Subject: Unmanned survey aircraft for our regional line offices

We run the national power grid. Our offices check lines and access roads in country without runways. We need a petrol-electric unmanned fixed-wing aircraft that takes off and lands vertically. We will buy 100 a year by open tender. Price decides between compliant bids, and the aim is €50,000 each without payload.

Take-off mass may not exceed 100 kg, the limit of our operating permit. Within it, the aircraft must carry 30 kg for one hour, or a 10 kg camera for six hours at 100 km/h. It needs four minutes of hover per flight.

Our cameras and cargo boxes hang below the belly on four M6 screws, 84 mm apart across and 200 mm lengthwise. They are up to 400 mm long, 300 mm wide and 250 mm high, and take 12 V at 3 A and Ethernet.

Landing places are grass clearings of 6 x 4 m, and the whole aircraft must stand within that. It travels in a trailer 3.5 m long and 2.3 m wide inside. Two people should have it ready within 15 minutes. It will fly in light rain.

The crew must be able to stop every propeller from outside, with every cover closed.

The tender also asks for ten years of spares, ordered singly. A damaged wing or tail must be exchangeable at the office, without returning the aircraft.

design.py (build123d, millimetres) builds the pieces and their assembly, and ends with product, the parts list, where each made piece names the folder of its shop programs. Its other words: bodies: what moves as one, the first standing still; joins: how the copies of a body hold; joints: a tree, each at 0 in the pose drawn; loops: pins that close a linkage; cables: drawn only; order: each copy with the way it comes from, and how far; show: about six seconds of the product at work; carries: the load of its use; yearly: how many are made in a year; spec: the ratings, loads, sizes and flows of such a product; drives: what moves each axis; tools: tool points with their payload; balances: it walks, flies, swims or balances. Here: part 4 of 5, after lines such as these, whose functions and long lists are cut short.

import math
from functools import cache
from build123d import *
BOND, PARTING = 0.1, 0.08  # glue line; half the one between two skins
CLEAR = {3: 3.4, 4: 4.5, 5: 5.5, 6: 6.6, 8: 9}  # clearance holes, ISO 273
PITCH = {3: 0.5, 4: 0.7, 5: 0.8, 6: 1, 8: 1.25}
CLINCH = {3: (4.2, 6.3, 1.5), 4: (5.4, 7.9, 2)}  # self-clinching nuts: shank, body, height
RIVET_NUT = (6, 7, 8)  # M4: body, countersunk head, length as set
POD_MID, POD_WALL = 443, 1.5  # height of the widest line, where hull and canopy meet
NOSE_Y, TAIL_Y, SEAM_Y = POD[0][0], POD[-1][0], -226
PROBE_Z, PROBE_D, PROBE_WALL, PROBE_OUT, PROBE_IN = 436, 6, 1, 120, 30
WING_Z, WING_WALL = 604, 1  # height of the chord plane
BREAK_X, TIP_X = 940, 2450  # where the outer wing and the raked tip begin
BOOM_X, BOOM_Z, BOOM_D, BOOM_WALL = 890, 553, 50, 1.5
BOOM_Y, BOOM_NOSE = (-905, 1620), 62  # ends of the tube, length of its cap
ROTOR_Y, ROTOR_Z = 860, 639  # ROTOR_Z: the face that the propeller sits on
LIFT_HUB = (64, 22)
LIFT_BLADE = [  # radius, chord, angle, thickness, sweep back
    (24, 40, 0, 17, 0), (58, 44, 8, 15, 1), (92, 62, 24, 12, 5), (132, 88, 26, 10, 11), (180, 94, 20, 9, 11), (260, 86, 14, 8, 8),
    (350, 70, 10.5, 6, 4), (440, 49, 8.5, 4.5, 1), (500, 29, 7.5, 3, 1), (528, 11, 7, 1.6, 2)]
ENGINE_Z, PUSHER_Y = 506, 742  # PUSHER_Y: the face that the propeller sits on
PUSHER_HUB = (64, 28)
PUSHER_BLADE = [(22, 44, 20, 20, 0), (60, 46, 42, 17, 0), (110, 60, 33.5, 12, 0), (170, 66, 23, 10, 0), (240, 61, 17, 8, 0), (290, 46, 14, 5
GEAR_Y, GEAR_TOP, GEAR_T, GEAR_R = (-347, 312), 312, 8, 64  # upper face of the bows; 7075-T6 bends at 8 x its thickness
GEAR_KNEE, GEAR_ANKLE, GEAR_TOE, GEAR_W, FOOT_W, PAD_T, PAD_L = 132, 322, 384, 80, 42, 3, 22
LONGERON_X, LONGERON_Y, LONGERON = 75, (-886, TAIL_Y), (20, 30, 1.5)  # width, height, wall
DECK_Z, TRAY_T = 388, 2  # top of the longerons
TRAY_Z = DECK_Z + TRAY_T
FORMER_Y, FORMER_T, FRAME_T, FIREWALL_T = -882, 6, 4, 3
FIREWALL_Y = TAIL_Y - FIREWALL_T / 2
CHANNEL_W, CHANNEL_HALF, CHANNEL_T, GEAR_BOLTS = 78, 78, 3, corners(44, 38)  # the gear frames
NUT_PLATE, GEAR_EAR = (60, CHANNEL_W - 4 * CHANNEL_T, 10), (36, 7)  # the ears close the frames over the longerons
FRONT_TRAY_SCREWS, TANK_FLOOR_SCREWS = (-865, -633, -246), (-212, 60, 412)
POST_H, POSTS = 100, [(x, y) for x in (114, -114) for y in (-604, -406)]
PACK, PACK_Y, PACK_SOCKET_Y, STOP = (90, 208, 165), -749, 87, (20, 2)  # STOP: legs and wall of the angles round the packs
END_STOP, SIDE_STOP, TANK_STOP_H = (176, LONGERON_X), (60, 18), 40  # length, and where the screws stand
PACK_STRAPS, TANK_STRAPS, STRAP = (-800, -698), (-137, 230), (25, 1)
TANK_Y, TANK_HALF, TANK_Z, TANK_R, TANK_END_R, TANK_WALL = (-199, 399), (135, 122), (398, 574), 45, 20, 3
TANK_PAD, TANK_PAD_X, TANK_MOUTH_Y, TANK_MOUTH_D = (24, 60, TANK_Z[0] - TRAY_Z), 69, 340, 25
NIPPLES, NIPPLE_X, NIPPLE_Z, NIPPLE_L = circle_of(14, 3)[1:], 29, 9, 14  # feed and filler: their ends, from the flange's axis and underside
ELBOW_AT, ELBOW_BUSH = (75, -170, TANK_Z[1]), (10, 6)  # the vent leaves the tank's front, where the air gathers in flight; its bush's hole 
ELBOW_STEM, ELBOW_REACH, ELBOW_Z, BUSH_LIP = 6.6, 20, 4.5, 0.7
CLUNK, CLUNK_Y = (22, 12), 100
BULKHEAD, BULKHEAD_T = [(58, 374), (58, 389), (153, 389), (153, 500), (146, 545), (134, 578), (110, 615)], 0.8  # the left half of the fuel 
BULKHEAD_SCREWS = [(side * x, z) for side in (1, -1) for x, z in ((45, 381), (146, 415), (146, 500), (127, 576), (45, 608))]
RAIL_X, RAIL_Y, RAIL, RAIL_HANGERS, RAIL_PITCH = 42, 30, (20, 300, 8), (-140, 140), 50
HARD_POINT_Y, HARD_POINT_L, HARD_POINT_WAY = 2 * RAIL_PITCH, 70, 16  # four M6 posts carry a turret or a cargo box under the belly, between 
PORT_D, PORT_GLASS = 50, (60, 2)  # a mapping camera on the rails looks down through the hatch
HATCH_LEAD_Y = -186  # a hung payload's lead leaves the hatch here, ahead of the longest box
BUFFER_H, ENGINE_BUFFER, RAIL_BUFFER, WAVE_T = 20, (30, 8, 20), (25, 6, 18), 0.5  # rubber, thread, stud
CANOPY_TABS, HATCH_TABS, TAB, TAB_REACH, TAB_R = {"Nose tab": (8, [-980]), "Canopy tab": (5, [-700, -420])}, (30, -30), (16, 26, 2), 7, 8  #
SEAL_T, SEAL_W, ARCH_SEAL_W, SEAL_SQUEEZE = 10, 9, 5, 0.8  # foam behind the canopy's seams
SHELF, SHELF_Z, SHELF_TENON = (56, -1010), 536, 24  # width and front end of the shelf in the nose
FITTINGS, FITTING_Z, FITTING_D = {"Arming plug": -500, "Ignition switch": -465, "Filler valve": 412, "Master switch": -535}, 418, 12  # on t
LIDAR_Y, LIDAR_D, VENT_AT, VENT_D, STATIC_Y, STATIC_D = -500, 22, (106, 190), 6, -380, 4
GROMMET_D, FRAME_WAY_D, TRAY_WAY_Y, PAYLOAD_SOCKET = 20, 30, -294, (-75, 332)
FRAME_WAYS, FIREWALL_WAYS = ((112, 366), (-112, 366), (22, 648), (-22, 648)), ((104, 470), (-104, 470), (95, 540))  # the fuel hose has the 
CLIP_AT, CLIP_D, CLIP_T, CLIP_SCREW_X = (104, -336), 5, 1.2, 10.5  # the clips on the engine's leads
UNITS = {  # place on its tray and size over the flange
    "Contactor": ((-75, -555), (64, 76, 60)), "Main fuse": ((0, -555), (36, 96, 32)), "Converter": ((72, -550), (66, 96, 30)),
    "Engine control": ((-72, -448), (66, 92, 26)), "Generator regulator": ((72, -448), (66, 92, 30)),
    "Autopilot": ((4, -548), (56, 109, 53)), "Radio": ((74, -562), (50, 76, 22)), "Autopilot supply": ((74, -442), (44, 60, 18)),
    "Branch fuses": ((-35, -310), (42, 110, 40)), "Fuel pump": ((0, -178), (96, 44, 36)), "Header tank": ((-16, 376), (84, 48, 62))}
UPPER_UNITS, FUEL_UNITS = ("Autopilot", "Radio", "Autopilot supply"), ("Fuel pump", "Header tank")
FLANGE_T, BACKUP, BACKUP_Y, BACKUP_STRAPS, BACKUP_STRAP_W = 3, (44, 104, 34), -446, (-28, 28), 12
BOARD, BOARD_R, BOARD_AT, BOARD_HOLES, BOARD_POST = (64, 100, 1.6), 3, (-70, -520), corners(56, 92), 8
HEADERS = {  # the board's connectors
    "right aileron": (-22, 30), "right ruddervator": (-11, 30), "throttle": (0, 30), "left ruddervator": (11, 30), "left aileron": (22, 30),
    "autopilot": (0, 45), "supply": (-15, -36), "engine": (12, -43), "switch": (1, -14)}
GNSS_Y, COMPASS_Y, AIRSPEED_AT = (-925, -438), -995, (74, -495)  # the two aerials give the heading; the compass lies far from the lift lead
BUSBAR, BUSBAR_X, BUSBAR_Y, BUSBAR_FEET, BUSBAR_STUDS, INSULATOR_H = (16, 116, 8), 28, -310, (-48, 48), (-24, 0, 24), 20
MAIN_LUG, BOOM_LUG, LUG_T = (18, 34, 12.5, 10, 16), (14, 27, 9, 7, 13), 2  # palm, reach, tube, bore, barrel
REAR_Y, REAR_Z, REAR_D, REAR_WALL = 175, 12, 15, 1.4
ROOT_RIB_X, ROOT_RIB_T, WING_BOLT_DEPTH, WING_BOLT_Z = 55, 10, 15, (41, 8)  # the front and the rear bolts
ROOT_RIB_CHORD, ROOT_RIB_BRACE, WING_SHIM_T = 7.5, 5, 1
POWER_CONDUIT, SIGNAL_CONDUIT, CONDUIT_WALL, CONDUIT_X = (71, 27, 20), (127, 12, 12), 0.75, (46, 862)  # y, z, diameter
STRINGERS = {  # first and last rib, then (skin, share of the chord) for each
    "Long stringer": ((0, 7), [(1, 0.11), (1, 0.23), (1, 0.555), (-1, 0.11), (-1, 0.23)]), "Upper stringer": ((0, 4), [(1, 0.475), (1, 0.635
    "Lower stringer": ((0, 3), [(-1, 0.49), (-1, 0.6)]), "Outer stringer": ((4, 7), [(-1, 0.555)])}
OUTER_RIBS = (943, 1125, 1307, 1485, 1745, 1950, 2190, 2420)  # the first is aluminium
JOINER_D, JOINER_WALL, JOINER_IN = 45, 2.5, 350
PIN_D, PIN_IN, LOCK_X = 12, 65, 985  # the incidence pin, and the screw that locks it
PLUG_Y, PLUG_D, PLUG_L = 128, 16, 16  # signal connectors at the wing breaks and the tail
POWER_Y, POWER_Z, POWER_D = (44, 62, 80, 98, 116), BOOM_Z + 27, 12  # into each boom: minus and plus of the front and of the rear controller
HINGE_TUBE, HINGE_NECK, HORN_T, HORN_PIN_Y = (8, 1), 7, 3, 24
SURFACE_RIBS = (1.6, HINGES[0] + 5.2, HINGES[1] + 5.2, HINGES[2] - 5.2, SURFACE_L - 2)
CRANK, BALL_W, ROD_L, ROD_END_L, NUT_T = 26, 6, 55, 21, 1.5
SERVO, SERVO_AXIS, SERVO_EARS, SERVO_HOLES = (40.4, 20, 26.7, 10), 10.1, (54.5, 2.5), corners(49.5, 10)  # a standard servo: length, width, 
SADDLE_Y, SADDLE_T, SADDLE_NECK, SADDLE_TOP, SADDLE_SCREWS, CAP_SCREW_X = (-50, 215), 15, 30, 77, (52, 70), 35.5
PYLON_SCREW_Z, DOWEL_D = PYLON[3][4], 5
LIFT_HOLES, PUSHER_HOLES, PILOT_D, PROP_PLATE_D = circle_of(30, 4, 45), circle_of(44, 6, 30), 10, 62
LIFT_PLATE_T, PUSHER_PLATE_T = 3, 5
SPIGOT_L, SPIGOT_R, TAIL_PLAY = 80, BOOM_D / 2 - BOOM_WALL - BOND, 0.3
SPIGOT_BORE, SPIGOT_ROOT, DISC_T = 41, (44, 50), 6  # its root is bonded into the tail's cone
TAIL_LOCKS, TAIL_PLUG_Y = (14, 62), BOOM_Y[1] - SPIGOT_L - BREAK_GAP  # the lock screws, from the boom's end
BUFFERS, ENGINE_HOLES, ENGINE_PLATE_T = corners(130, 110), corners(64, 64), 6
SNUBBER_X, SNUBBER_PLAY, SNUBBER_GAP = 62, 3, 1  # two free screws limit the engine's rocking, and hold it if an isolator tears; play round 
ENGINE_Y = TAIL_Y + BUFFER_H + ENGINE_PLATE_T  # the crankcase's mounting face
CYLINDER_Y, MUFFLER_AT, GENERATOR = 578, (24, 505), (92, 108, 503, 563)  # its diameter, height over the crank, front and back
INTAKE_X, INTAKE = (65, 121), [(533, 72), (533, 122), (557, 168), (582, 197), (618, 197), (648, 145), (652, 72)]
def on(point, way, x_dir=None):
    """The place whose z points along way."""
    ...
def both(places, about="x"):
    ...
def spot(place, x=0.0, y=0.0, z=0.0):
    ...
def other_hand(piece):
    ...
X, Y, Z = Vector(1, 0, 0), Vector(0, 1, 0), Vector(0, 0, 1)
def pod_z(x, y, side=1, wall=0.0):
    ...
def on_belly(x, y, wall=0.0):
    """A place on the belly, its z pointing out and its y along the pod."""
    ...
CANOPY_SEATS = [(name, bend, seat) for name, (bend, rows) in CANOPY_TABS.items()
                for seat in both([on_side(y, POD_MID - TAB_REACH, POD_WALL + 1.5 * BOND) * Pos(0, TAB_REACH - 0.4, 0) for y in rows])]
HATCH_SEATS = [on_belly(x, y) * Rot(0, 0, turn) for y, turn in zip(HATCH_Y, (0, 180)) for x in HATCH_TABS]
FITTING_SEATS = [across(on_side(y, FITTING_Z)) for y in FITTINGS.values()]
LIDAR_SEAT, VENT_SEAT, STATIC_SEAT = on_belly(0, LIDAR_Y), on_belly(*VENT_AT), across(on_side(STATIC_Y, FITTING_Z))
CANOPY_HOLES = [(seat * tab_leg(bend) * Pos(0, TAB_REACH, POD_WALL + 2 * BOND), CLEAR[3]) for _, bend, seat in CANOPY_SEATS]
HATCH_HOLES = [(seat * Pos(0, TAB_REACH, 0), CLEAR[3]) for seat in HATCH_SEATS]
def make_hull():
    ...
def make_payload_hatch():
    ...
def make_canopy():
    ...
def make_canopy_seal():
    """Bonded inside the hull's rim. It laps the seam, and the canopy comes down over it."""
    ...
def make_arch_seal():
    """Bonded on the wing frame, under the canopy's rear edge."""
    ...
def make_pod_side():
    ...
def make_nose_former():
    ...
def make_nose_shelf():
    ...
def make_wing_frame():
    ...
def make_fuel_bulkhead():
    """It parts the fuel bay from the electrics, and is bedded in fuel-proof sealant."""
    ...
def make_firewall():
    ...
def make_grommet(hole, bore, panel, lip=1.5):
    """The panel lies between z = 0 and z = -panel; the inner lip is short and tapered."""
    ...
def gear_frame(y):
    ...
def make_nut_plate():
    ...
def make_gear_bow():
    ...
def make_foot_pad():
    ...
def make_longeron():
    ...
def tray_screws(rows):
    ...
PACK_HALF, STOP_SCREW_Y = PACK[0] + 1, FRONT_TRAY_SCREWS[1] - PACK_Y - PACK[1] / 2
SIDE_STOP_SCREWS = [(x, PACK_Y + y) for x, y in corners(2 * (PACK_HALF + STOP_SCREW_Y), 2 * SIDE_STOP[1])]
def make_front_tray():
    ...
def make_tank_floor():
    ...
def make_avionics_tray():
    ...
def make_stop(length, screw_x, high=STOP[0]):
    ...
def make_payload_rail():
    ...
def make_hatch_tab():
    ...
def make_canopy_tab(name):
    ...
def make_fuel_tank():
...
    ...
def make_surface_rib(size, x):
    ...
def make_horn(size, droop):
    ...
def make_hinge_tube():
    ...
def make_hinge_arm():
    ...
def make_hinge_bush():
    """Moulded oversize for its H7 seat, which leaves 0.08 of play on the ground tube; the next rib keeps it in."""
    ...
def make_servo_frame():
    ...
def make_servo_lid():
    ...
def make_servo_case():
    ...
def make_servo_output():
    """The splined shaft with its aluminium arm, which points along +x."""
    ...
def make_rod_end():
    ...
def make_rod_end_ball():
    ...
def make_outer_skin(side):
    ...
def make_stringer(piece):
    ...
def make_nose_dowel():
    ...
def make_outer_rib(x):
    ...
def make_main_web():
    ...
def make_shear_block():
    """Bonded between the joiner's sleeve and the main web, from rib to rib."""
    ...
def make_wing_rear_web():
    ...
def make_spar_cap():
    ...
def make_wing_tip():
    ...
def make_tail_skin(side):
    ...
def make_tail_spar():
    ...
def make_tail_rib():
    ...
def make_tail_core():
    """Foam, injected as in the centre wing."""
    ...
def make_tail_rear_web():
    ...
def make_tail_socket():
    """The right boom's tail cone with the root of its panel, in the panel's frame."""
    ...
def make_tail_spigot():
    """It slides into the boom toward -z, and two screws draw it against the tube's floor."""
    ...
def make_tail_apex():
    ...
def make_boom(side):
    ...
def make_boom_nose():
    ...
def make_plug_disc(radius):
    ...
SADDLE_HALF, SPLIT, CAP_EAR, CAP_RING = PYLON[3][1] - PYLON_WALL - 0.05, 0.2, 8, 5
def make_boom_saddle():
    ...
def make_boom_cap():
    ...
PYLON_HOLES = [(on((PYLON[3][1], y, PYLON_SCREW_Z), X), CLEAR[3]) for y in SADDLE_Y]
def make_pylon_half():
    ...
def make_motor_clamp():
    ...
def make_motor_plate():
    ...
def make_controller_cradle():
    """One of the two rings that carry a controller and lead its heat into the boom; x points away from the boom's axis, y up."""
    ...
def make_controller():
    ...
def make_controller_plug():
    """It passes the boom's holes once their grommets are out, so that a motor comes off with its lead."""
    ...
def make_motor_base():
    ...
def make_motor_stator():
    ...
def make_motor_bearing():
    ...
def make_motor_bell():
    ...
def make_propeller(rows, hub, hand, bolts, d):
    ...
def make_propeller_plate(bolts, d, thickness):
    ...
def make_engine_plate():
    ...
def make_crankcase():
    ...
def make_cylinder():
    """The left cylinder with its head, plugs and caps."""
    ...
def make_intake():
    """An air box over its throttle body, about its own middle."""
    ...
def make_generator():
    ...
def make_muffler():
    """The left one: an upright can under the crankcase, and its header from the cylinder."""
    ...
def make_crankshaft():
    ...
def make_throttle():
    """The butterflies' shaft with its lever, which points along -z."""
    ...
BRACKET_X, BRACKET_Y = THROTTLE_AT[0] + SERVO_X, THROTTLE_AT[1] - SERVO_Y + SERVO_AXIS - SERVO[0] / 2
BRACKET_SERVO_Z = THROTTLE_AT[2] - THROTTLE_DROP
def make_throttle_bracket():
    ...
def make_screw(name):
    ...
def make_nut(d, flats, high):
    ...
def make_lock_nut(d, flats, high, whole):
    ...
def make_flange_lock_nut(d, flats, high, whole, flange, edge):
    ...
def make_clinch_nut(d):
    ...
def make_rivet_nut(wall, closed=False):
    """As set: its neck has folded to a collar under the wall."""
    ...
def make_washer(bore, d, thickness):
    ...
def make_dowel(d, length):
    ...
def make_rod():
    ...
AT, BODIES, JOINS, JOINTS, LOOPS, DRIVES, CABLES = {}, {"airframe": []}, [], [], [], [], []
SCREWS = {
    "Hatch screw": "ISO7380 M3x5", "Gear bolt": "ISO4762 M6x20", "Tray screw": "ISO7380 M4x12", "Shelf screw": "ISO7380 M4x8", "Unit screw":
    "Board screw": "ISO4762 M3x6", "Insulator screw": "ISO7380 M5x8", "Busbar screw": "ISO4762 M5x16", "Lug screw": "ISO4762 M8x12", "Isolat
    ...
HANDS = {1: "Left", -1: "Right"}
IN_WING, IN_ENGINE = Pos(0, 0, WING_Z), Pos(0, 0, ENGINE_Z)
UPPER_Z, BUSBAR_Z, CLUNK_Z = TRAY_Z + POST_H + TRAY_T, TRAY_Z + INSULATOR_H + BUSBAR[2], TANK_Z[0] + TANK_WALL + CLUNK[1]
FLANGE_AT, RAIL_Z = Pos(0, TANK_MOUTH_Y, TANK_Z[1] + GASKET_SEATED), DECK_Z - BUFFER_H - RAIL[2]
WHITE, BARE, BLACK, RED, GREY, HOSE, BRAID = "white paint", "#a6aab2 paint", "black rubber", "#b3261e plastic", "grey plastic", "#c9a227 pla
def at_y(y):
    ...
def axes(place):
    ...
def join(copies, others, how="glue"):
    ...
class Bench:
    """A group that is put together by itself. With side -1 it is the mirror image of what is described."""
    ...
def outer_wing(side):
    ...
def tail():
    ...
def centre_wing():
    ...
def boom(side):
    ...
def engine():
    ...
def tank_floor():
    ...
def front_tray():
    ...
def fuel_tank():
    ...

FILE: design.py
def build_pod(line):
    frames, front = line.put("Wing frame", at_y(SEAM_Y)), SEAM_Y - FRAME_T / 2
    line.put("Fuel bulkhead", at_y(front - BULKHEAD_T / 2), -Y, 10)
    line.screw("Bulkhead screw", [on((x, front - BULKHEAD_T, z), -Y) for x, z in BULKHEAD_SCREWS])
    join(line.put("Frame grommet", [at_y(SEAM_Y) * Pos(x, z, FRAME_T / 2) for x, z in FRAME_WAYS], -Y, 12), frames, "snap")
    socket = on((PAYLOAD_SOCKET[0], SEAM_Y + FRAME_T / 2, PAYLOAD_SOCKET[1]), Y)
    line.put("Payload socket", socket, Y, 25)
    line.put("Panel nut", socket * on((0, 0, -FRAME_T), -Z), -Y, 22)
    longerons = line.put("Longeron", [Pos(x, 0, DECK_Z) for x in (LONGERON_X, -LONGERON_X)], -Y, TAIL_Y - SEAM_Y + 10, frames)
    for longeron, x in zip(longerons, (LONGERON_X, -LONGERON_X)):
        join(line.put("Rivet nut", [Pos(x, y, DECK_Z) for y in FRONT_TRAY_SCREWS + TANK_FLOOR_SCREWS], Z, 12), [longeron], "stake")
    below = []
    for piece, y, end, way in zip(("Front gear frame", "Rear gear frame"), GEAR_Y, LONGERON_Y, (-Y, Y)):
        group = line.group(piece.lower())
        below += group.put(piece, Pos(0, y, 0))
        group.put("Nut plate", Pos(0, y, GEAR_TOP + CHANNEL_T + NUT_PLATE[2] / 2), Z, 80, below[-1:])
        line.take(group, way, abs(end - y) + CHANNEL_W)
    join(below, longerons)
    frames += line.put("Firewall", at_y(FIREWALL_Y), Y, 15, longerons)
    line.put("Wing shim", [IN_WING * on((x, TAIL_Y - FIREWALL_T, WING_BOLT_Z[1]), -Y) for x in (ROOT_RIB_X, -ROOT_RIB_X)], -Y, 10, frames[1:])
    line.screw("Snubber screw", [on((x, TAIL_Y - FIREWALL_T, ENGINE_Z), -Y) for x in (SNUBBER_X, -SNUBBER_X)])
    line.put("Snubber nut", [on((x, TAIL_Y, ENGINE_Z), Y) for x in (SNUBBER_X, -SNUBBER_X)], Y, 50)
    below += line.put("Nose former", at_y(FORMER_Y), -Y, 20, longerons)
    shelf = line.put("Nose shelf", Pos(0, 0, SHELF_Z - FORMER_T / 2), -Y, 15, below[-1:])
    line.put("Satellite aerial", Pos(0, GNSS_Y[0], SHELF_Z), Z, 20, shelf)  # on foam tape
    line.put("Compass", Pos(0, COMPASS_Y, SHELF_Z), Z, 20, shelf)  # on foam tape
    hull = line.put("Hull", Pos(), -Z, 170, frames + below)
    for y in GEAR_Y:
        leg = line.group(f"legs at {y}")
        bow = leg.put("Gear bow", Pos(0, y, 0))
        leg.put("Foot pad", [Pos(s * (GEAR_TOE - PAD_L / 2 - 1), y, PAD_T / 2) for s in (1, -1)], -Z, 10, bow)
        line.take(leg, -Z, 40)
        line.screw("Gear bolt", [on((x, y + dy, GEAR_TOP - GEAR_T), -Z) for x, dy in GEAR_BOLTS])
    for piece, _, seat in CANOPY_SEATS:
        line.put(piece, seat, -axes(seat)[2], 12, hull)
    for seat in HATCH_SEATS:
        line.put("Hatch tab", seat * Pos(0, 0, -POD_WALL - 1.8 * BOND - TAB[2] / 2), -axes(seat)[2], 12, hull)
    for piece, seat in zip(FITTINGS, FITTING_SEATS):
        line.put(piece, seat * Pos(0, 0, BOND), axes(seat)[2], 25)
        line.put("Panel nut", seat * on((0, 0, -POD_WALL - 2 * BOND), -Z), -axes(seat)[2], 22)
    line.put("Lidar", LIDAR_SEAT * Pos(0, 0, -POD_WALL - 1.5 * BOND), Z, 20, hull)  # on foam tape
    for piece, seat in (("Tank vent", VENT_SEAT), ("Static port", STATIC_SEAT)):
        line.put(piece, seat * Pos(0, 0, BOND), axes(seat)[2], 22, hull)
    bush = line.put("Probe bush", on((0, NOSE_Y, PROBE_Z), -Y), -Y, 15, hull)
    line.put("Pitot probe", on((0, NOSE_Y + PROBE_IN, PROBE_Z), Z, -Y), -Y, 60, bush)
    join(line.put("Firewall grommet", [at_y(FIREWALL_Y) * Pos(x, z, FIREWALL_T / 2) for x, z in FIREWALL_WAYS], -Y, 12), frames[1:], "snap")
    line.take(tank_floor(), Z, 400)
    line.put("Tank stop", [Pos(0, y, TRAY_Z) * Rot(0, 0, turn) * Pos(0, -STOP_SCREW_Y, 0) for y, turn in zip(TANK_FLOOR_SCREWS[::2], (180, 0))], Z, 30)
    line.screw("Tray screw", [Pos(x, y, TRAY_Z + STOP[1] * (y != TANK_FLOOR_SCREWS[1])) for x, y in tray_screws(TANK_FLOOR_SCREWS)])
    line.take(engine(), Y, 60)
    line.put("Engine nut", [IN_ENGINE * on((x, TAIL_Y - FIREWALL_T, z), -Y) for x, z in BUFFERS], -Y, 22)
    line.put("Snubber flange nut", [on((x, ENGINE_Y + SNUBBER_GAP, ENGINE_Z), Y) for x in (SNUBBER_X, -SNUBBER_X)], Y, 20)
    fuel, tank = fuel_tank()
    line.take(fuel, Z, 320)
    line.take(front_tray(), Z, 120)
    for piece, turns, reach in (("End stop", (0, 180), PACK[1] / 2), ("Side stop", (90, 270), PACK_HALF)):
        line.put(piece, [Pos(0, PACK_Y, TRAY_Z) * Rot(0, 0, turn) * Pos(0, reach, 0) for turn in turns], Z, 130)
    line.screw("Tray screw", [Pos(x, y, TRAY_Z + STOP[1] * (y != FRONT_TRAY_SCREWS[-1])) for x, y in tray_screws(FRONT_TRAY_SCREWS)])
    line.screw("Shelf screw", [Pos(x, y, TRAY_Z + STOP[1]) for x, y in SIDE_STOP_SCREWS])
    packs = line.put("Lift pack", [Pos(s * (PACK_HALF - PACK[0] / 2), PACK_Y, TRAY_Z) for s in (1, -1)], Z, 130)
    for piece, rows, load in (("Pack strap", PACK_STRAPS, packs), ("Front tank strap", TANK_STRAPS[:1], tank), ("Rear tank strap", TANK_STRAPS[1:], tank)):
        line.strap(piece, [Pos(0, y, 0) for y in rows], load)
    for side in (1, -1):
        line.put(f"{HANDS[side]} pod side", Pos(), X * side, 60, frames + hull)
    line.put("Canopy seal", Pos(0, 0, POD_MID), Z, 300, hull)
    line.put("Arch seal", at_y(front - SEAL_T / 2), Z, 300, frames[:1])


def build_aircraft():
    line = Bench("aircraft")
    build_pod(line)
    line.take(centre_wing(), Z, 130)
    for y, z, way in zip((SEAM_Y - FRAME_T / 2, TAIL_Y), WING_BOLT_Z, (-Y, Y)):
        line.screw("Wing bolt", [IN_WING * on((x, y, z), way) for x in (ROOT_RIB_X, -ROOT_RIB_X)])
    rotors = {}
    for side in (1, -1):
        group, (rotors[side, -1], rotors[side, 1]) = boom(side)
        line.take(group, -Z, 60)
        axis = Pos(side * BOOM_X, 0, BOOM_Z)
        line.put("Boom cap", [axis * at_y(y) for y in SADDLE_Y], -Z, 35)
        line.screw("Boom cap screw", [axis * on((x, y, -SPLIT - CAP_EAR), -Z) for y in SADDLE_Y for x in (CAP_SCREW_X, -CAP_SCREW_X)])
        join([f"Boom cap-{len(AT['Boom cap']) - k}" for k in (0, 1)], [f"{HANDS[side]} boom-1"], "clamp")
        for s in (1, -1):
            line.put(f"{HANDS[s]} pylon half", axis, X * s, 50)
        line.screw("Fairing screw", [axis * place * Pos(0, 0, BOND) for place in both([hole for hole, _ in PYLON_HOLES])])
    line.take(tail(), Y, SPIGOT_L + 20)
    line.screw("Tail lock screw", [on((x, BOOM_Y[1] - y, BOOM_Z - BOOM_D / 2), -Z) for x in (BOOM_X, -BOOM_X) for y in TAIL_LOCKS])
    for side in (1, -1):
        line.take(outer_wing(side), X * side, JOINER_IN + 10)
    line.screw("Wing lock screw", [IN_WING * on((x, REAR_Y, REAR_Z - REAR_D / 2), -Z) for x in (LOCK_X, -LOCK_X)])
    for (side, end), name in rotors.items():
        seat = Pos(side * BOOM_X, end * ROTOR_Y, ROTOR_Z)
        line.put("Anticlockwise propeller" if side == end else "Clockwise propeller", seat, Z, 25, body=name)  # diagonal rotors turn alike, for yaw; the right pair changes hands
        line.put("Propeller plate", seat * Pos(0, 0, LIFT_HUB[1] + LIFT_PLATE_T / 2), Z, 10, body=name)
        line.screw("Propeller bolt", [seat * Pos(x, y, LIFT_HUB[1] + LIFT_PLATE_T) for x, y in LIFT_HOLES], name)
    back = on((0, PUSHER_Y + PUSHER_HUB[1], ENGINE_Z), Y, Z)
    line.put("Pusher propeller", back * Rot(180, 0, 0), Y, 35, body="pusher")
    line.put("Pusher plate", back * Pos(0, 0, PUSHER_PLATE_T / 2), Y, 10, body="pusher")
    line.screw("Pusher bolt", [back * Pos(x, y, PUSHER_PLATE_T) for x, y in PUSHER_HOLES], "pusher")
    line.put("Canopy", Pos(), Z, 200)
    hatch = line.group("hatch")
    panel = hatch.put("Payload hatch", Pos())
    hatch.put("Port glass", Pos(0, RAIL_Y, pod_z(PORT_GLASS[0] / 2, RAIL_Y, -1, POD_WALL) + BOND), Z, 20, panel)  # bedded in sealant
    join(hatch.put("Hatch grommet", on_belly(0, HATCH_LEAD_Y), -Z, 12), panel, "snap")
    line.take(hatch, -Z, 200)
    line.screw("Hatch screw", [place * Pos(0, 0, BOND) for place, _ in CANOPY_HOLES + HATCH_HOLES])
    return line


# Electrics
#   Lift rail, 88.8 V, 200 A in hover for five minutes, 500 A peak: two 12S 22 Ah packs in series; a 50 mm2 pair, side by side, plus through the 500 A fuse and contactor to
#     four 150 A branch fuses, minus to the covered busbar. Each speed controller (50 A, 125 A peak) has its own fuse, 10 mm2 pair and two 150 A bullets; three 10 mm2 phases
#     and the parking sensor's lead run from its second plug to the motor.
#   Engine rail, 28 V, 20 A: starter-generator, regulator, backup pack. The master switch works the regulator's bus relay. Its fused outputs feed the converter, the autopilot
#     supply, the contactor's coil through the arming plug, and the engine control with its ignition, crank and head sensors, fuel pump and level probe.
#   Autopilot, 5 V, 3 A: the autopilot supply, which takes the bus or the backup pack, whichever is live, and shares nothing with the servos. The servo board's 5 V is its spare feed.
#   Servo rail, 8.4 V, 30 A (five stalled servos take 25 A): converter, servo board, a 7 A fuse and a three-core lead for each servo.
#   Avionics rail, 12 V, 5 A: converter to the radio and the payload socket.
#   Stops: pulling the arming plug drops the contactor. The ignition switch and the autopilot each open the board's relay, which stops ignition and pump.
#   Signals: autopilot to the servo board (five pulses and the relay), speed controllers (CAN, with rotor parking), regulator (start, charge), engine control (speed, heat,
#     fuel level), radio, both satellite aerials, compass, lidar, airspeed sensor, current sensor and the packs' thermistors; radio to the payload socket (Ethernet).
# Fuel: clunk, flange, header tank, pump with its filter and shut-off, both throttle bodies. The filler valve has the second nipple.
#   The vent's hose runs from the tank's front to its rear before it drops to the belly, so that one of the two lies above the fuel, nose up or down.
#   Every fuel joint lies behind the sealed bulkhead, in a bay that is aired and drained; the frame's grommets are sealed round their leads.
# A lead of several cores is one cable; leads are sleeved in silicone and laced every 150 mm, and hoses are clipped on their nipples
def unit(name, x, y, z):
    return Vector(*UNITS[name][0], UPPER_Z if name in UPPER_UNITS else TRAY_Z) + Vector(x, y, z)


def header(name, rise=0):
    return Vector(*BOARD_AT, UPPER_Z + BOARD_POST + BOARD[2] + rise) + Vector(*HEADERS[name])


PACK_SOCKET = Vector(PACK_HALF - PACK[0] / 2, PACK_Y + PACK_SOCKET_Y, TRAY_Z + PACK[2] + 12)
NIPPLE_ENDS = [spot(FLANGE_AT, -NIPPLE_X, y, NIPPLE_Z) for _, y in NIPPLES]


def wire_lift_rail(pod):
    (x, y, top), lug_y, lug_z = PACK_SOCKET, BUSBAR_Y + BUSBAR_STUDS[0], BUSBAR_Z + MAIN_LUG[2] / 2
    pod.cable(12, BLACK, *((s * (x - 8), y, top + dz) for s, dz in ((1, 0), (1, 40), (-1, 40), (-1, 0))))
    loop = [(x + 8, y, top), (x + 8, y, top + 76), (7, -588, top + 64), (7, -630, 520)]  # from a pack's socket, down between the packs and the upper tray
    pod.cable(12, RED, *((-x, y, z) for x, y, z in loop), (-7, -630, 421), unit("Main fuse", 0, -31, 27))
    pod.cable(12, RED, unit("Main fuse", -2, 27, 32), unit("Main fuse", -8, 22, 68), unit("Contactor", 4, -17, 56))
    pod.cable(12, RED, unit("Contactor", 4, 17, 56), (-7, -512, 444), (-7, -440, 442), (-35, -404, 438), (-35, -370, 412), unit("Branch fuses", 0, -46, 22))
    pod.cable(12, BLACK, *loop, (7, -630, 444), (7, -410, 440), (104, -410, 434), (104, lug_y, lug_z), (BUSBAR_X + MAIN_LUG[1], lug_y, lug_z))
    (way_x, way_z), (duct_y, duct_z, _) = FRAME_WAYS[2], POWER_CONDUIT
    for side, stud, outlet in ((1, BUSBAR_STUDS[1], -39), (-1, BUSBAR_STUDS[2], -13)):
        for (a, b), plug in zip(((-3.1, -3.1), (-3.1, 3.1), (3.1, -3.1), (3.1, 3.1)), POWER_Y):  # each lead's lane in the bundle
            if b < 0:
                y, z = BUSBAR_Y + stud + a, BUSBAR_Z + BOOM_LUG[2] / 2
                start = [(BUSBAR_X + BOOM_LUG[1], y, z), (100, y, z), (100, y, 570), (side * (way_x - a), y - 10, way_z + b)]
            else:
                foot = unit("Branch fuses", 0, outlet + 2 * a, 40)
                start = [foot, foot + Z * 130, (side * (way_x - a), foot.Y, way_z + b)]
            lane = duct_y + a, WING_Z + duct_z + b
            run = [(way_x - a, -190, way_z + b), (17 - a, -60, 658 + b), (17 - a, 20, 658 + b), (17 - a, *lane), (BOOM_X - 14 + b, *lane), (BOOM_X, plug, 609), (BOOM_X, plug, POWER_Z + PLUG_L)]
            pod.cable(6, RED if b > 0 else BLACK, *start, *((side * x, y, z) for x, y, z in run))


def wire_wing(pod):
    (way_x, way_z), (duct_y, duct_z, _) = FRAME_WAYS[2], SIGNAL_CONDUIT
    for side, hand in HANDS.items():
        aileron, ruddervator = (f"{hand.lower()} {name}" for name in ("aileron", "ruddervator"))
        for d, start, (dx, dz), (a, b), end in (
                (3.5, [header(aileron), header(aileron, 150)], (-8, -4.5), (2.7, -1), [(BREAK_X - PLUG_L, PLUG_Y, WING_Z + REAR_Z)]),
                (4, [header(ruddervator), header(ruddervator, 150)], (-9.2, 0), (-2.4, -1.2), [(BOOM_X, POWER_Y[-1] - 2, POWER_Z + PLUG_L)]),
                (3, [unit("Autopilot", side * 10, 30, rise) for rise in (53, 165)], (-8, 4.5), (0, 3), [(BOOM_X + 2, POWER_Y[-1] + 2, POWER_Z + PLUG_L)])):  # CAN
            lane = duct_y + a, WING_Z + duct_z + b
            run = [(way_x + dx, -370, way_z + dz), (way_x + dx, -190, way_z + dz), (5, -60, 666 + dz), (5, 80, 666 + dz), (5, *lane), (BOOM_X - 3, *lane), *end]
            pod.cable(d, GREY, *start, *((side * x, y, z) for x, y, z in run))


def wire_engine(pod):
    for side in (1, -1):
        for y, low in ((CYLINDER_Y - 24, 466), (CYLINDER_Y + 24, 458)):  # ignition leads, in their screens
            back = 515 if y < CYLINDER_Y else 523
            Bench("harness", side).cable(6, BRAID, (212, y, ENGINE_Z - 12), (212, y, low), (192, back, low + 4) if y < CYLINDER_Y else (180, y, 443), *([] if y < CYLINDER_Y else [(150, back, 447)]), (58, back, low + 8))
    clip_z, probe_z = TRAY_Z + CLIP_T + CLIP_D / 2, NIPPLE_ENDS[0].Z  # the engine's leads pass below the tank
    for side, d, finish, start, lane, way_out in (
            (1, 5, BLACK, [unit("Generator regulator", 0, 43, 12), (72, -388, 402), (CLIP_AT[0], -366, clip_z)], 0, [(104, 470, 470), (124, 495, 490), (124, 512, 632), (70, 512, 632), (42.5, 512, 625)]),
            (-1, 5, BLACK, [unit("Engine control", 0, 43, 12), (-72, -388, 402), (-CLIP_AT[0], -366, clip_z)], 0, [(-104, 494, 470), (-86, 508, 480), (-58, 508, 482)]),
            (-1, 3, GREY, [header("throttle"), header("throttle", 40), (-70, -430, 540), (-70, -430, 450), (-100, -385, 440), (-CLIP_AT[0], -366, clip_z + 7)], 7,
             [(-104, 480, 476), (-104, 490, 600), (-54, 515, 672), (28, 600, 672), (28, 616, ENGINE_Z + BRACKET_SERVO_Z), (28, BRACKET_Y - SERVO[0] / 2, ENGINE_Z + BRACKET_SERVO_Z)]),
            (-1, 2.5, GREY, [unit("Engine control", -8, 43, 12), (-80, -392, 404), (-CLIP_AT[0], -372, clip_z + 11)], 10, [(-70, 415, 530), (0, 415, probe_z), (0, TANK_MOUTH_Y + 15, probe_z)])):
        run = [(CLIP_AT[0], -293, clip_z), (CLIP_AT[0], -272, 362), (110, -226, 362), (112, 240, 364), (124, 275, 394), (124, 350, 394), (122, 400, 430), (106, 408, 466)]
        pod.cable(d, finish, *start, *((side * x, y, z + lane) for x, y, z in run), *way_out)
    pump_y, pump_z = UNITS["Fuel pump"][0][1], DECK_Z - UNITS["Fuel pump"][1][2]
    pod.cable(3, GREY, unit("Engine control", 8, 43, 12), (-64, -384, 404), (-96, -366, 402), (-96, -298, 400), (-98, -276, 366), (-105, -226, 364), (-105, -200, 360), (-98, pump_y, 336), (-20, pump_y, 330), (-20, pump_y, pump_z))


def lay_hoses(pod):
    (feed, filler), pump_y, header_y = NIPPLE_ENDS, UNITS["Fuel pump"][0][1] + 22, UNITS["Header tank"][0][1]
    dip, gap = spot(FLANGE_AT, *NIPPLES[0], -NIPPLE_L - TANK_WALL), TAIL_Y - FIREWALL_T - 4  # gap: between the tank's floor and the firewall
    pod.cable(6, HOSE, dip, dip - Z * 50, (-24, 290, 470), (0, CLUNK_Y, 470), (0, CLUNK_Y, CLUNK_Z + NIPPLE_L))
    pod.cable(6, HOSE, feed, feed - X * 24, (-36, gap, feed.Z), (-36, gap, 360), (-36, header_y + 24, 360))
    pod.cable(6, HOSE, (-28, header_y - 24, 350), (-28, 270, 350), (-15, 230, 374), (-15, pump_y, 374))
    pod.cable(6, BRAID, (15, pump_y, 374), (15, 230, 374), (28, 270, 350), (28, gap, 350), (28, gap, 445), (34, 405, 500), (45, 405, 540), (95, 405, 540), (95, 480, 540), (93, 500, 600), (93, 533, 600))
    pod.cable(6, BRAID, *((x, 572, ENGINE_Z + 82) for x in (INTAKE_X[0], -INTAKE_X[0])))
    pod.cable(6, HOSE, filler, (-84, filler.Y, filler.Z), (-84, 406, filler.Z), (-84, 406, 470), (-95, 407, 421), spot(FITTING_SEATS[2], z=-18))
    vent = spot(Pos(ELBOW_AT), ELBOW_REACH, 0, ELBOW_Z)
    loop = [vent, (116, vent.Y, 577.5), (114, -40, 575), (104, 30, 577), (43, 150, 580), (43, 388, 587), (82, 388, 587)]
    pod.cable(6, HOSE, *loop, (78, 130, 580), (116, 130, 570), (134, 130, 535), (134, 130, 380), (117, 130, 346), (86, 150, 343), spot(VENT_SEAT, z=-36), spot(VENT_SEAT, z=-16))
    pod.cable(4, "clear", (0, NOSE_Y + PROBE_IN, PROBE_Z), (0, -1040, PROBE_Z), (112, -900, 462), (112, -700, 470), (140, -620, 499), (140, AIRSPEED_AT[1] - 5, 499), (AIRSPEED_AT[0] + 23, AIRSPEED_AT[1] - 5, 499))
    pod.cable(4, "clear", spot(STATIC_SEAT, z=-16), spot(STATIC_SEAT, z=-34), (-142, -388, 499), (140, -388, 499), (140, AIRSPEED_AT[1] + 5, 499), (AIRSPEED_AT[0] + 23, AIRSPEED_AT[1] + 5, 499))

def wire_units(pod):
    regulator, supply = "Generator regulator", "Autopilot supply"
    pod.cable(4, RED, unit(regulator, -33, 0, 14), (22, -448, 404))
    pod.cable(4, RED, unit(regulator, 33, 0, 14), (122, -448, 404), (122, -550, 404), unit("Converter", 33, 0, 14))
    pod.cable(4, RED, unit(regulator, -14, -12, 30), (58, -460, 454), (-58, -460, 454), unit("Engine control", 14, -12, 26))
    pod.cable(3, RED, unit(regulator, 21, 20, 30), (93, -428, 466), (130, -428, 470), (130, -428, 502), unit(supply, 22, 14, 10))
    pod.cable(3, RED, (BACKUP[0] / 2, -486, 412), (32, -486, 412), (32, -486, 478), (130, -456, 478), (130, -456, 502), unit(supply, 22, -14, 10))
    pod.cable(3, RED, unit(supply, -22, -12, 10), (38, -460, 502), (16, -480, 504), unit("Autopilot", 12, 51.5, 12))
    for x, z, seat in ((-21, 462, FITTING_SEATS[0]), (-14, 468, FITTING_SEATS[3])):  # to the arming plug and the master switch
        pod.cable(3, GREY, unit(regulator, x, -28, 30), (72 + x, -476, z), (-138, -505, z), spot(seat, y=3, z=-48), spot(seat, y=3, z=-18))
    pod.cable(3, RED, unit("Converter", 14, -12, 30), (86, -562, 474), (132, -562, 474), (132, -562, 506), unit("Radio", 25, 0, 14))
    for finish, start, (dx, dy) in ((RED, [unit("Converter", -14, 28, 30), (58, -522, 450)], (3.5, 0)), (GREY, [unit("Radio", 25, 20, 14), (130, -542, 506), (130, -542, 458)], (0, -4))):  # the payload's supply and data
        x, z = PAYLOAD_SOCKET[0] + dy / 2, PAYLOAD_SOCKET[1] + dx / 2
        pod.cable(3, finish, *start, (20 + dx, -500, 458), (20 + dx, -400, 459), (dx, TRAY_WAY_Y + dy, 456), (dx, TRAY_WAY_Y + dy, z), (x, -276, z), (x, SEAM_Y + FRAME_T / 2 - 18, z))
    pod.cable(6, RED, unit("Converter", 0, 0, 30), unit("Converter", 0, 0, 90), (-86, -440, 480), (-86, -440, 560), header("supply", 58), header("supply"))
    pod.cable(4, RED, header("engine"), header("engine", 50), (-62, -436, 552), (-62, -436, 416))
    pod.cable(3, GREY, header("autopilot"), header("autopilot", 30), unit("Autopilot", -28, 36, 40))
    pod.cable(3, GREY, header("switch"), header("switch", 30), (-136, -470, 530), (-136, -465, FITTING_Z + 4), spot(FITTING_SEATS[1], z=-18))
    pod.cable(3, GREY, spot(FITTING_SEATS[0], z=-18), (-140, -500, 420), (-135, -550, 412), unit("Contactor", -32, 0, 20))
    pod.cable(3, GREY, unit("Autopilot", 28, -14, 14), unit("Radio", -25, 0, 14))
    pod.cable(3, GREY, unit("Autopilot", 28, 36, 8), (44, -512, 500), (48, -495, 500), (AIRSPEED_AT[0] - 15, -495, 500))
    pod.cable(3, GREY, unit("Autopilot", 0, 51.5, 12), (4, -478, 502), (4, GNSS_Y[1] - 26, 499))
    pod.cable(3, GREY, unit("Autopilot", -10, -20, 53), (-6, -568, 600), (-20, -610, 650), (-20, -760, 650), (-10, -870, 580), (-10, GNSS_Y[0] + 10, SHELF_Z + 16))
    pod.cable(3, GREY, unit("Autopilot", -16, -20, 53), (-12, -568, 600), (-24, -610, 650), (-24, -760, 650), (-34, -870, 580), (-34, -960, 548), (-12, COMPASS_Y, SHELF_Z + 4))
    for side in (1, -1):  # the packs' thermistors
        x, y, z = PACK_SOCKET
        pod.cable(2, GREY, (side * x, y + 8, z - 6), (side * x, -605, z - 2), unit("Autopilot", side * 20, -34, 74), unit("Autopilot", side * 20, -34, 53))
    pod.cable(2, GREY, unit("Main fuse", 18, -20, 10), (28, -575, 400), (28, -619, 424), (28, -619, 504), unit("Autopilot", 12, -51.5, 12))  # current sensor
    pod.cable(3, GREY, unit("Autopilot", -14, 51.5, 12), (-10, -484, 506), (-54, -466, 526), (-54, -420, 526), unit("Engine control", 18, 28, 26))
    pod.cable(3, GREY, unit("Autopilot", -5, 51.5, 12), (-1, -476, 510), (-44, -446, 516), (-44, -446, 470), (58, -436, 470), unit(regulator, -14, 12, 30))
    pod.cable(3, GREY, unit("Autopilot", -10, 51.5, 12), (-6, -478, 504), (-48, -470, 520), (-48, -430, 520), (-48, -430, 456), (-20, -380, 452), (-3.5, TRAY_WAY_Y, 448), (-3.5, TRAY_WAY_Y, 352), (-28, -304, 352), (-28, -420, 352), (0, LIDAR_Y, 352), spot(LIDAR_SEAT, z=-29.7))


LINE = build_aircraft()
for lay in (wire_lift_rail, wire_wing, wire_engine, lay_hoses, wire_units):
    lay(Bench("harness"))


def copies(name, piece):
    return [place * piece for place in AT[name]]


def screws(name):
    return copies(name, make_screw(SCREWS[name]))


if __name__ == "__main__":
    assembly = Compound(children=[
        *copies("Hull", make_hull()),  # Hull
        *copies("Canopy", make_canopy()),  # Canopy
        *copies("Canopy seal", make_canopy_seal()),  # Canopy seal
        *copies("Arch seal", make_arch_seal()),  # Arch seal
        *copies("Payload hatch", make_payload_hatch()),  # Payload hatch
        *copies("Port glass", make_port_glass()),  # Port glass
        *copies("Left pod side", make_pod_side()),  # Left pod side
        *copies("Right pod side", other_hand(make_pod_side())),  # Right pod side
        *copies("Nose former", make_nose_former()),  # Nose former
        *copies("Nose shelf", make_nose_shelf()),  # Nose shelf
        *copies("Wing frame", make_wing_frame()),  # Wing frame
        *copies("Fuel bulkhead", make_fuel_bulkhead()),  # Fuel bulkhead
        *copies("Firewall", make_firewall()),  # Firewall
        *copies("Longeron", make_longeron()),  # Longeron
        *copies("Front gear frame", gear_frame(GEAR_Y[0])),  # Front gear frame
        *copies("Rear gear frame", gear_frame(GEAR_Y[1])),  # Rear gear frame
        *copies("Nut plate", make_nut_plate()),  # Nut plate
        *copies("Gear bow", make_gear_bow()),  # Gear bow
        *copies("Foot pad", make_foot_pad()),  # Foot pad
        *copies("Hatch tab", make_hatch_tab()),  # Hatch tab
        *copies("Canopy tab", make_canopy_tab("Canopy tab")),  # Canopy tab
        *copies("Nose tab", make_canopy_tab("Nose tab")),  # Nose tab
        *copies("Probe bush", make_probe_bush()),  # Probe bush
        *copies("Pitot probe", make_pitot_probe()),  # Pitot probe
        *copies("Front tray", make_front_tray()),  # Front tray
        *copies("Avionics tray", make_avionics_tray()),  # Avionics tray
        *copies("Tank floor", make_tank_floor()),  # Tank floor
        *copies("End stop", make_stop(*END_STOP)),  # End stop
        *copies("Side stop", make_stop(*SIDE_STOP)),  # Side stop
        *copies("Tank stop", make_stop(*END_STOP, TANK_STOP_H)),  # Tank stop
        *copies("Payload rail", make_payload_rail()),  # Payload rail
        *copies("Fuel tank", make_fuel_tank()),  # Fuel tank
        *copies("Tank gasket", make_tank_gasket()),  # Tank gasket
        *copies("Tank pad", make_tank_pad()),  # Tank pad
        *copies("Busbar", make_busbar()),  # Busbar
        *copies("Busbar cover", make_busbar_cover()),  # Busbar cover
        *copies("Servo board", make_servo_board()),  # Servo board
        *copies("Centre upper skin", make_centre_upper_skin()),  # Centre upper skin
        *copies("Centre lower skin", make_centre_lower_skin()),  # Centre lower skin
        *copies("Left centre core", make_centre_core()),  # Left centre core
        *copies("Right centre core", other_hand(make_centre_core())),  # Right centre core
        *copies("Main spar", make_main_spar()),  # Main spar
        *copies("Spar bush", make_spar_bush()),  # Spar bush
        *copies("Spar collar", make_spar_collar()),  # Spar collar
        *copies("Rear spar", make_rear_spar()),  # Rear spar
        *copies("Root rib", make_root_rib()),  # Root rib
        *copies("Centre rib", make_centre_rib()),  # Centre rib
        *copies("Boom rib", make_boom_rib()),  # Boom rib
        *copies("Socket plate", make_socket_plate()),  # Socket plate
        *copies("Power conduit", make_conduit(POWER_CONDUIT)),  # Power conduit
        *copies("Signal conduit", make_conduit(SIGNAL_CONDUIT)),  # Signal conduit
        *copies("Boom saddle", make_boom_saddle()),  # Boom saddle
        *copies("Incidence pin", make_incidence_pin()),  # Incidence pin
        *copies("Left upper wing skin", make_outer_skin(1)),  # Left upper wing skin
        *copies("Left lower wing skin", make_outer_skin(-1)),  # Left lower wing skin
        *copies("Right upper wing skin", other_hand(make_outer_skin(1))),  # Right upper wing skin
        *copies("Right lower wing skin", other_hand(make_outer_skin(-1))),  # Right lower wing skin
        *copies("Long stringer", make_stringer("Long stringer")),  # Long stringer
        *copies("Upper stringer", make_stringer("Upper stringer")),  # Upper stringer
        *copies("Lower stringer", make_stringer("Lower stringer")),  # Lower stringer
        *copies("Outer stringer", make_stringer("Outer stringer")),  # Outer stringer
        *copies("Nose dowel", make_nose_dowel()),  # Nose dowel
        *copies("Left wing tip", make_wing_tip()),  # Left wing tip
        *copies("Right wing tip", other_hand(make_wing_tip())),  # Right wing tip
        *copies("Wing rib 1", make_outer_rib(OUTER_RIBS[0])),  # Wing rib 1
        *copies("Wing rib 2", make_outer_rib(OUTER_RIBS[1])),  # Wing rib 2
        *copies("Wing rib 3", make_outer_rib(OUTER_RIBS[2])),  # Wing rib 3
        *copies("Wing rib 4", make_outer_rib(OUTER_RIBS[3])),  # Wing rib 4
        *copies("Wing rib 5", make_outer_rib(OUTER_RIBS[4])),  # Wing rib 5
        *copies("Wing rib 6", make_outer_rib(OUTER_RIBS[5])),  # Wing rib 6
        *copies("Wing rib 7", make_outer_rib(OUTER_RIBS[6])),  # Wing rib 7
        *copies("Wing rib 8", make_outer_rib(OUTER_RIBS[7])),  # Wing rib 8
        *copies("Main web", make_main_web()),  # Main web
        *copies("Wing rear web", make_wing_rear_web()),  # Wing rear web
        *copies("Spar cap", make_spar_cap()),  # Spar cap
        *copies("Joiner sleeve", make_joiner_sleeve()),  # Joiner sleeve
        *copies("Shear block", make_shear_block()),  # Shear block
        *copies("Pin socket", make_pin_socket()),  # Pin socket
        *copies("Aileron skin A", make_surface_skin(aileron_size)),  # Aileron skin A
        *copies("Aileron skin B", other_hand(make_surface_skin(aileron_size))),  # Aileron skin B
        *copies("Aileron rib 1", make_surface_rib(aileron_size, SURFACE_RIBS[0])),  # Aileron rib 1
        *copies("Aileron rib 2", make_surface_rib(aileron_size, SURFACE_RIBS[1])),  # Aileron rib 2
        *copies("Aileron rib 3", make_surface_rib(aileron_size, SURFACE_RIBS[2])),  # Aileron rib 3
        *copies("Aileron rib 4", make_surface_rib(aileron_size, SURFACE_RIBS[3])),  # Aileron rib 4
        *copies("Aileron rib 5", make_surface_rib(aileron_size, SURFACE_RIBS[4])),  # Aileron rib 5
        *copies("Aileron horn", make_horn(aileron_size, DROOP)),  # Aileron horn
        *copies("Ruddervator skin", make_surface_skin(rudder_size)),  # Ruddervator skin
        *copies("Ruddervator rib", make_surface_rib(rudder_size, 0)),  # Ruddervator rib
        *copies("Ruddervator horn", make_horn(rudder_size, 0)),  # Ruddervator horn
        *copies("Hinge tube", make_hinge_tube()),  # Hinge tube
        *copies("Hinge arm", make_hinge_arm()),  # Hinge arm
        *copies("Servo frame", make_servo_frame()),  # Servo frame
        *copies("Servo lid", make_servo_lid()),  # Servo lid
        *copies("Right upper tail skin", make_tail_skin(1)),  # Right upper tail skin
        *copies("Right lower tail skin", make_tail_skin(-1)),  # Right lower tail skin
        *copies("Left upper tail skin", other_hand(make_tail_skin(1))),  # Left upper tail skin
        *copies("Left lower tail skin", other_hand(make_tail_skin(-1))),  # Left lower tail skin
        *copies("Right tail core", make_tail_core()),  # Right tail core
        *copies("Left tail core", other_hand(make_tail_core())),  # Left tail core
        *copies("Tail spar", make_tail_spar()),  # Tail spar
        *copies("Tail rib", make_tail_rib()),  # Tail rib
        *copies("Tail rear web", make_tail_rear_web()),  # Tail rear web
        *copies("Right tail socket", make_tail_socket()),  # Right tail socket
        *copies("Left tail socket", other_hand(make_tail_socket())),  # Left tail socket
        *copies("Tail spigot", make_tail_spigot()),  # Tail spigot
        *copies("Spigot disc", make_plug_disc(SPIGOT_BORE / 2 - BOND)),  # Spigot disc
        *copies("Tail apex", make_tail_apex()),  # Tail apex
        *copies("Left boom", make_boom(1)),  # Left boom
        *copies("Right boom", make_boom(-1)),  # Right boom
        *copies("Boom nose", make_boom_nose()),  # Boom nose
        *copies("Boom bulkhead", make_plug_disc(SPIGOT_R)),  # Boom bulkhead
        *copies("Boom cap", make_boom_cap()),  # Boom cap
        *copies("Left pylon half", make_pylon_half()),  # Left pylon half
        *copies("Right pylon half", other_hand(make_pylon_half())),  # Right pylon half
        *copies("Motor clamp", make_motor_clamp()),  # Motor clamp
        *copies("Motor plate", make_motor_plate()),  # Motor plate
        *copies("Controller cradle", make_controller_cradle()),  # Controller cradle
        *copies("Propeller plate", make_propeller_plate(LIFT_HOLES, 5, LIFT_PLATE_T)),  # Propeller plate
        *copies("Pusher plate", make_propeller_plate(PUSHER_HOLES, 6, PUSHER_PLATE_T)),  # Pusher plate
        *copies("Engine plate", make_engine_plate()),  # Engine plate
        *copies("Throttle bracket", make_throttle_bracket()),  # Throttle bracket
        *copies("Motor base", make_motor_base()),  # Motor base
        *copies("Motor stator", make_motor_stator()),  # Motor stator
        *copies("Motor bearing", make_motor_bearing()),  # Motor bearing
        *copies("Motor bell", make_motor_bell()),  # Motor bell
        *copies("Speed controller", make_controller()),  # Speed controller
        *copies("Controller plug", make_controller_plug()),  # Controller plug
        *copies("Clockwise propeller", make_propeller(LIFT_BLADE, LIFT_HUB, -1, LIFT_HOLES, 5)),  # Clockwise propeller
        *copies("Anticlockwise propeller", make_propeller(LIFT_BLADE, LIFT_HUB, 1, LIFT_HOLES, 5)),  # Anticlockwise propeller
        *copies("Pusher propeller", make_propeller(PUSHER_BLADE, PUSHER_HUB, -1, PUSHER_HOLES, 6)),  # Pusher propeller
        *copies("Crankcase", make_crankcase()),  # Crankcase
        *copies("Crankshaft", make_crankshaft()),  # Crankshaft
        *copies("Cylinder", make_cylinder()),  # Cylinder
        *copies("Intake", make_intake()),  # Intake
        *copies("Starter-generator", make_generator()),  # Starter-generator
        *copies("Left muffler", make_muffler()),  # Left muffler
        *copies("Right muffler", other_hand(make_muffler())),  # Right muffler
        *copies("Throttle shaft", make_throttle()),  # Throttle shaft
        *copies("Servo case", make_servo_case()),  # Servo case
        *copies("Servo output", make_servo_output()),  # Servo output
        *copies("Rod end", make_rod_end()),  # Rod end
        *copies("Rod end ball", make_rod_end_ball()),  # Rod end ball
        *copies("Pushrod", make_rod()),  # Pushrod
        *copies("Pushrod nut", make_nut(3, 5.5, NUT_T)),  # Pushrod nut
        *copies("Hinge bush", make_hinge_bush()),  # Hinge bush
        *copies("Wing joiner", make_wing_joiner()),  # Wing joiner
        *copies("Signal socket", make_socket(PLUG_D, 10, PLUG_L)),  # Signal socket
        *copies("Signal plug", make_plug(PLUG_D, 10, PLUG_L)),  # Signal plug
        *copies("Power socket", make_socket(POWER_D, 7, PLUG_L, flange=True)),  # Power socket
        *copies("Power plug", make_plug(POWER_D, 7, PLUG_L, flange=True)),  # Power plug
        *copies("Boom socket", make_socket(POWER_D, 8, PLUG_L, flange=True)),  # Boom socket
        *copies("Boom plug", make_plug(POWER_D, 8, PLUG_L, flange=True)),  # Boom plug
        *copies("Lift pack", make_pack()),  # Lift pack
        *copies("Backup pack", make_backup_pack()),  # Backup pack
        *copies("Contactor", make_unit("Contactor", sockets=0, studs=True)),  # Contactor
        *copies("Main fuse", make_unit("Main fuse", sockets=0, studs=True)),  # Main fuse
        *copies("Branch fuses", make_unit("Branch fuses", sockets=0)),  # Branch fuses
        *copies("Converter", make_unit("Converter", fins=8)),  # Converter
        *copies("Engine control", make_unit("Engine control")),  # Engine control
        *copies("Generator regulator", make_unit("Generator regulator", fins=8)),  # Generator regulator
        *copies("Autopilot", make_unit("Autopilot")),  # Autopilot
        *copies("Autopilot supply", make_unit("Autopilot supply", sockets=0)),  # Autopilot supply
        *copies("Radio", make_unit("Radio", sockets=1, aerials=True)),  # Radio
        *copies("Fuel pump", make_unit("Fuel pump", sockets=0)),  # Fuel pump
        *copies("Header tank", make_unit("Header tank", sockets=0)),  # Header tank
        *copies("Satellite aerial", make_satellite_aerial()),  # Satellite aerial
        *copies("Compass", make_compass()),  # Compass
        *copies("Airspeed sensor", make_airspeed_sensor()),  # Airspeed sensor
        *copies("Lidar", make_lidar()),  # Lidar
        *copies("Arming plug", make_fitting(14, 6)),  # Arming plug
        *copies("Ignition switch", make_fitting(9, 6)),  # Ignition switch
        *copies("Master switch", make_fitting(9, 6)),  # Master switch
        *copies("Payload socket", make_fitting(12, 8)),  # Payload socket
        *copies("Filler valve", make_fitting(12, 4)),  # Filler valve
        *copies("Panel nut", make_nut(FITTING_D, 14, 2)),  # Panel nut
        *copies("Tank vent", make_vent()),  # Tank vent
        *copies("Vent bush", make_grommet(*ELBOW_BUSH, TANK_WALL, BUSH_LIP)),  # Vent bush
        *copies("Vent elbow", make_vent_elbow()),  # Vent elbow
        *copies("Static port", make_static_port()),  # Static port
        *copies("Tank flange", make_tank_flange()),  # Tank flange
        *copies("Fuel clunk", make_fuel_clunk()),  # Fuel clunk
        *copies("Backup strap", make_backup_strap()),  # Backup strap
        *copies("Pack strap", make_pack_strap()),  # Pack strap
        *copies("Front tank strap", make_tank_strap(TANK_STRAPS[0])),  # Front tank strap
        *copies("Rear tank strap", make_tank_strap(TANK_STRAPS[1])),  # Rear tank strap
        *copies("Engine isolator", make_buffer(*ENGINE_BUFFER)),  # Engine isolator
        *copies("Rail isolator", make_buffer(*RAIL_BUFFER, tapped_end=True)),  # Rail isolator
        *copies("Insulator", make_insulator()),  # Insulator
        *copies("Main lug", make_cable_lug(*MAIN_LUG)),  # Main lug
        *copies("Boom lug", make_cable_lug(*BOOM_LUG)),  # Boom lug
        *copies("Cable clip", make_cable_clip()),  # Cable clip
        *copies("Tray grommet", make_grommet(GROMMET_D, 15, TRAY_T)),  # Tray grommet
        *copies("Firewall grommet", make_grommet(GROMMET_D, 15, FIREWALL_T)),  # Firewall grommet
        *copies("Frame grommet", make_grommet(FRAME_WAY_D, 24, FRAME_T)),  # Frame grommet
        *copies("Boom grommet", make_grommet(GROMMET_D, 15, 4)),  # Boom grommet
        *copies("Hatch grommet", make_grommet(GROMMET_D, 15, POD_WALL)),  # Hatch grommet
        *copies("Tray post", make_standoff(4, POST_H, 7, 6)),  # Tray post
        *copies("Board post", make_standoff(3, BOARD_POST, 5.5, 6)),  # Board post
        *copies("Payload post", make_standoff(6, HARD_POINT_L, 10, RAIL[2])),  # Payload post
        *copies("Rail nut", make_lock_nut(6, 10, 5.2, 7)),  # Rail nut
        *copies("Snubber nut", make_lock_nut(6, 10, 5.2, 7)),  # Snubber nut
        *copies("Snubber flange nut", make_flange_lock_nut(6, 10, 6, 9.1, 14.2, 1.1)),  # Snubber flange nut
        *copies("Engine nut", make_lock_nut(8, 13, 6.8, 9.2)),  # Engine nut
        *copies("Clinch nut M3", make_clinch_nut(3)),  # Clinch nut M3
        *copies("Clinch nut M4", make_clinch_nut(4)),  # Clinch nut M4
        *copies("Rivet nut", make_rivet_nut(LONGERON[2])),  # Rivet nut
        *copies("Tank nut", make_rivet_nut(TANK_WALL, closed=True)),  # Tank nut
        *copies("Isolator washer", make_washer(6.4, 12, WAVE_T)),  # Isolator washer
        *copies("Lug washer", make_washer(8.1, 14.8, LUG_T)),  # Lug washer
        *copies("Wing shim", make_washer(CLEAR[5], 15, WING_SHIM_T)),  # Wing shim
        *copies("Boom dowel", make_dowel(DOWEL_D, 12)),  # Boom dowel
        *copies("Horn pin", make_dowel(3, 2 * HORN_T)),  # Horn pin
        *screws("Hatch screw"),  # Hatch screw
        *screws("Gear bolt"),  # Gear bolt
        *screws("Tray screw"),  # Tray screw
        *screws("Shelf screw"),  # Shelf screw
        *screws("Unit screw"),  # Unit screw
        *screws("Board screw"),  # Board screw
        *screws("Insulator screw"),  # Insulator screw
        *screws("Busbar screw"),  # Busbar screw
        *screws("Lug screw"),  # Lug screw
        *screws("Isolator screw"),  # Isolator screw
        *screws("Catch screw"),  # Catch screw
        *screws("Engine screw"),  # Engine screw
        *screws("Bracket screw"),  # Bracket screw
        *screws("Servo screw"),  # Servo screw
        *screws("Pusher bolt"),  # Pusher bolt
        *screws("Wing bolt"),  # Wing bolt
        *screws("Saddle bolt"),  # Saddle bolt
        *screws("Boom cap screw"),  # Boom cap screw
        *screws("Fairing screw"),  # Fairing screw
        *screws("Pinch screw"),  # Pinch screw
        *screws("Motor plate screw"),  # Motor plate screw
        *screws("Motor screw"),  # Motor screw
        *screws("Propeller bolt"),  # Propeller bolt
        *screws("Ear screw"),  # Ear screw
        *screws("Lid screw"),  # Lid screw
        *screws("Link screw"),  # Link screw
        *screws("Wing lock screw"),  # Wing lock screw
        *screws("Tail lock screw"),  # Tail lock screw
        *screws("Bulkhead screw"),  # Bulkhead screw
        *screws("Tank screw"),  # Tank screw
        *screws("Snubber screw"),  # Snubber screw
        *screws("Collar bolt"),  # Collar bolt
        *screws("Key screw"),  # Key screw
    ])


def made(material, finish, *names):
    return {name: {"folder": name.lower().replace(" ", "_"), "material": material, "finish": finish} for name in names}


def bought(name, material, finish, grams, *threads, **more):
    return {"bought": name, "material": material, "finish": finish, "grams": grams, **({"threads": list(threads)} if threads else {}), **more}


def tapped(d, start, way, depth, male=False, pitch=None):
    return {"male": male, "d": d, "pitch": pitch or PITCH[d], "from": list(start), "to": [round(c, 3) for c in Vector(start) + way * depth]}


def handed(*names):
    return [f"{hand} {name}" for name in names for hand in HANDS.values()]


ALLOY = "aluminium 6061-T6"
MOTOR = "brushless outrunner motor 122 x 52, 24S, 50 rpm/V, 9 kW, with parking sensor"
ENGINE = "opposed twin two-stroke petrol engine, 200 cc, 13 kW, with starter motor and generator in one, and mufflers"
SERVO_UNIT = "standard digital brushless servo 40 x 20, 8.4 V, 5 N m, steel gears, sealed, with 26 mm arm"
ROD_END = "female rod end M3, right-hand, bore 3, 2.4 kN"
BARREL = tapped(FITTING_D, (0, 0, 0), -Z, 18, True, 1)

product = {
    "name": "Petrol-electric VTOL fixed-wing drone, 5.4 m span",
    "yearly": 100,
    "pieces": {
        # the skins are painted fuel-proof, inside and out; their glue lands are masked
        **made("PC", WHITE, "Hull", "Canopy", "Payload hatch", "Centre upper skin", "Centre lower skin", "Aileron skin A", "Aileron skin B", "Ruddervator skin",
               *handed("pod side", "upper wing skin", "lower wing skin", "upper tail skin", "lower tail skin", "pylon half")),
        **made("plywood", "birch", "Nose former", "Nose shelf", "Centre rib", "Main web", "Wing rear web", "Tail rib", "Tail rear web", "Ruddervator rib", "Boom bulkhead", "Spigot disc", "Socket plate", *STRINGERS,
               *(f"Wing rib {k + 1}" for k in range(1, len(OUTER_RIBS))), *(f"Aileron rib {k + 1}" for k in range(len(SURFACE_RIBS)))),
        **made("aluminium 7075-T6", "aluminium", "Wing frame", "Firewall", "Root rib", "Boom rib", "Wing rib 1", "Hinge arm", "Engine plate", "Boom cap", "Tail spigot", "Incidence pin"),
        **made("aluminium 7075-T6", "black anodised aluminium", "Motor clamp"),
        **made("aluminium 7075-T6", WHITE, *handed("boom"), "Aileron horn", "Ruddervator horn"),
        **made("aluminium 7075-T6", "black paint", "Gear bow"),
        **made("aluminium 5052-H32", "aluminium", "Front gear frame", "Rear gear frame", "Front tray", "Tank floor", "Avionics tray", "Fuel bulkhead"),
        **made(ALLOY, "aluminium", "Longeron", "End stop", "Side stop", "Tank stop", "Payload rail", "Servo frame", "Boom saddle", "Probe bush", "Pitot probe", "Pusher plate",
               "Nut plate", "Spar bush", "Spar collar", "Pin socket"),
        **made(ALLOY, WHITE, "Controller cradle"),
        **made(ALLOY, "black anodised aluminium", "Motor plate", "Propeller plate"),
        **made("stainless steel 304", "stainless steel", "Throttle bracket", "Hatch tab", *CANOPY_TABS),
        **made("ASA", WHITE, *handed("wing tip", "tail socket"), "Tail apex", "Servo lid"),
        **made("ASA", "black plastic", "Busbar cover", "Shear block"),
        **made("foam", "black rubber", "Canopy seal", "Arch seal"),
        **made("ABS", WHITE, "Boom nose"),
        **made("HDPE", "#e8e4d6 plastic", "Fuel tank"),
        **made("rubber NBR", "black rubber", "Foot pad", "Tank pad", "Tank gasket"),
        **made("copper", "copper", "Busbar"),
        **made("FR4", "green", "Servo board"),
        **{name: {"bought": size, **({"finish": WHITE} if name in ("Hatch screw", "Fairing screw", "Lid screw", "Tail lock screw") else {})} for name, size in SCREWS.items()},
        "Rail nut": {"bought": "ISO7040 M6"}, "Snubber nut": {"bought": "ISO7040 M6"}, "Engine nut": {"bought": "ISO7040 M8"}, "Isolator washer": {"bought": "DIN137 M6"},
        "Snubber flange nut": bought("nylon-insert flange nut M6, DIN 6926, class 8, flange 14.2", "zinc steel", "zinc steel", 4, tapped(6, (0, 0, 0), Z, 6)),
        **{f"Clinch nut M{d}": {"bought": f"CLINCH M{d}"} for d in CLINCH},
        "Rivet nut": bought("blind rivet nut M4, small countersunk head, sheet 0.5-3, steel", "zinc steel", "zinc steel", 1.1, tapped(4, (0, 0, -RIVET_NUT[2]), Z, 4.5), set=True),
        "Tank nut": bought("closed-end blind rivet nut M4, small countersunk head, sheet 2-4, stainless steel", "stainless steel", "stainless steel", 1.5, tapped(4, (0, 0, -RIVET_NUT[2] - 1.5), Z, 6), set=True),
        "Wing shim": bought("laminated shim washer 5.5 x 15 x 1, peeled to fit", "aluminium", "aluminium", 0.4),
        "Lug washer": bought("spring lock washer M8, DIN 127 B, 8.1 x 14.8 x 2", "zinc steel", "zinc steel", 1.6),
        "Pushrod nut": {"bought": "ISO4035 M3"}, "Pushrod": {"bought": f"ROD M3x{ROD_L}"},
        "Boom dowel": {"bought": "ISO2338 5x12"}, "Horn pin": {"bought": "ISO2338 3x6"},
        "Panel nut": bought("thin panel nut M12x1, hexagon 14, 2 thick, brass", "brass", "brass", 1, tapped(FITTING_D, (0, 0, 0), Z, 2, pitch=1)),
        "Board post": bought("brass board spacer M3 x 8, stud 6", "brass", "brass", 1.7, tapped(3, (0, 0, 0), -Z, 6, True), tapped(3, (0, 0, BOARD_POST), -Z, 6)),
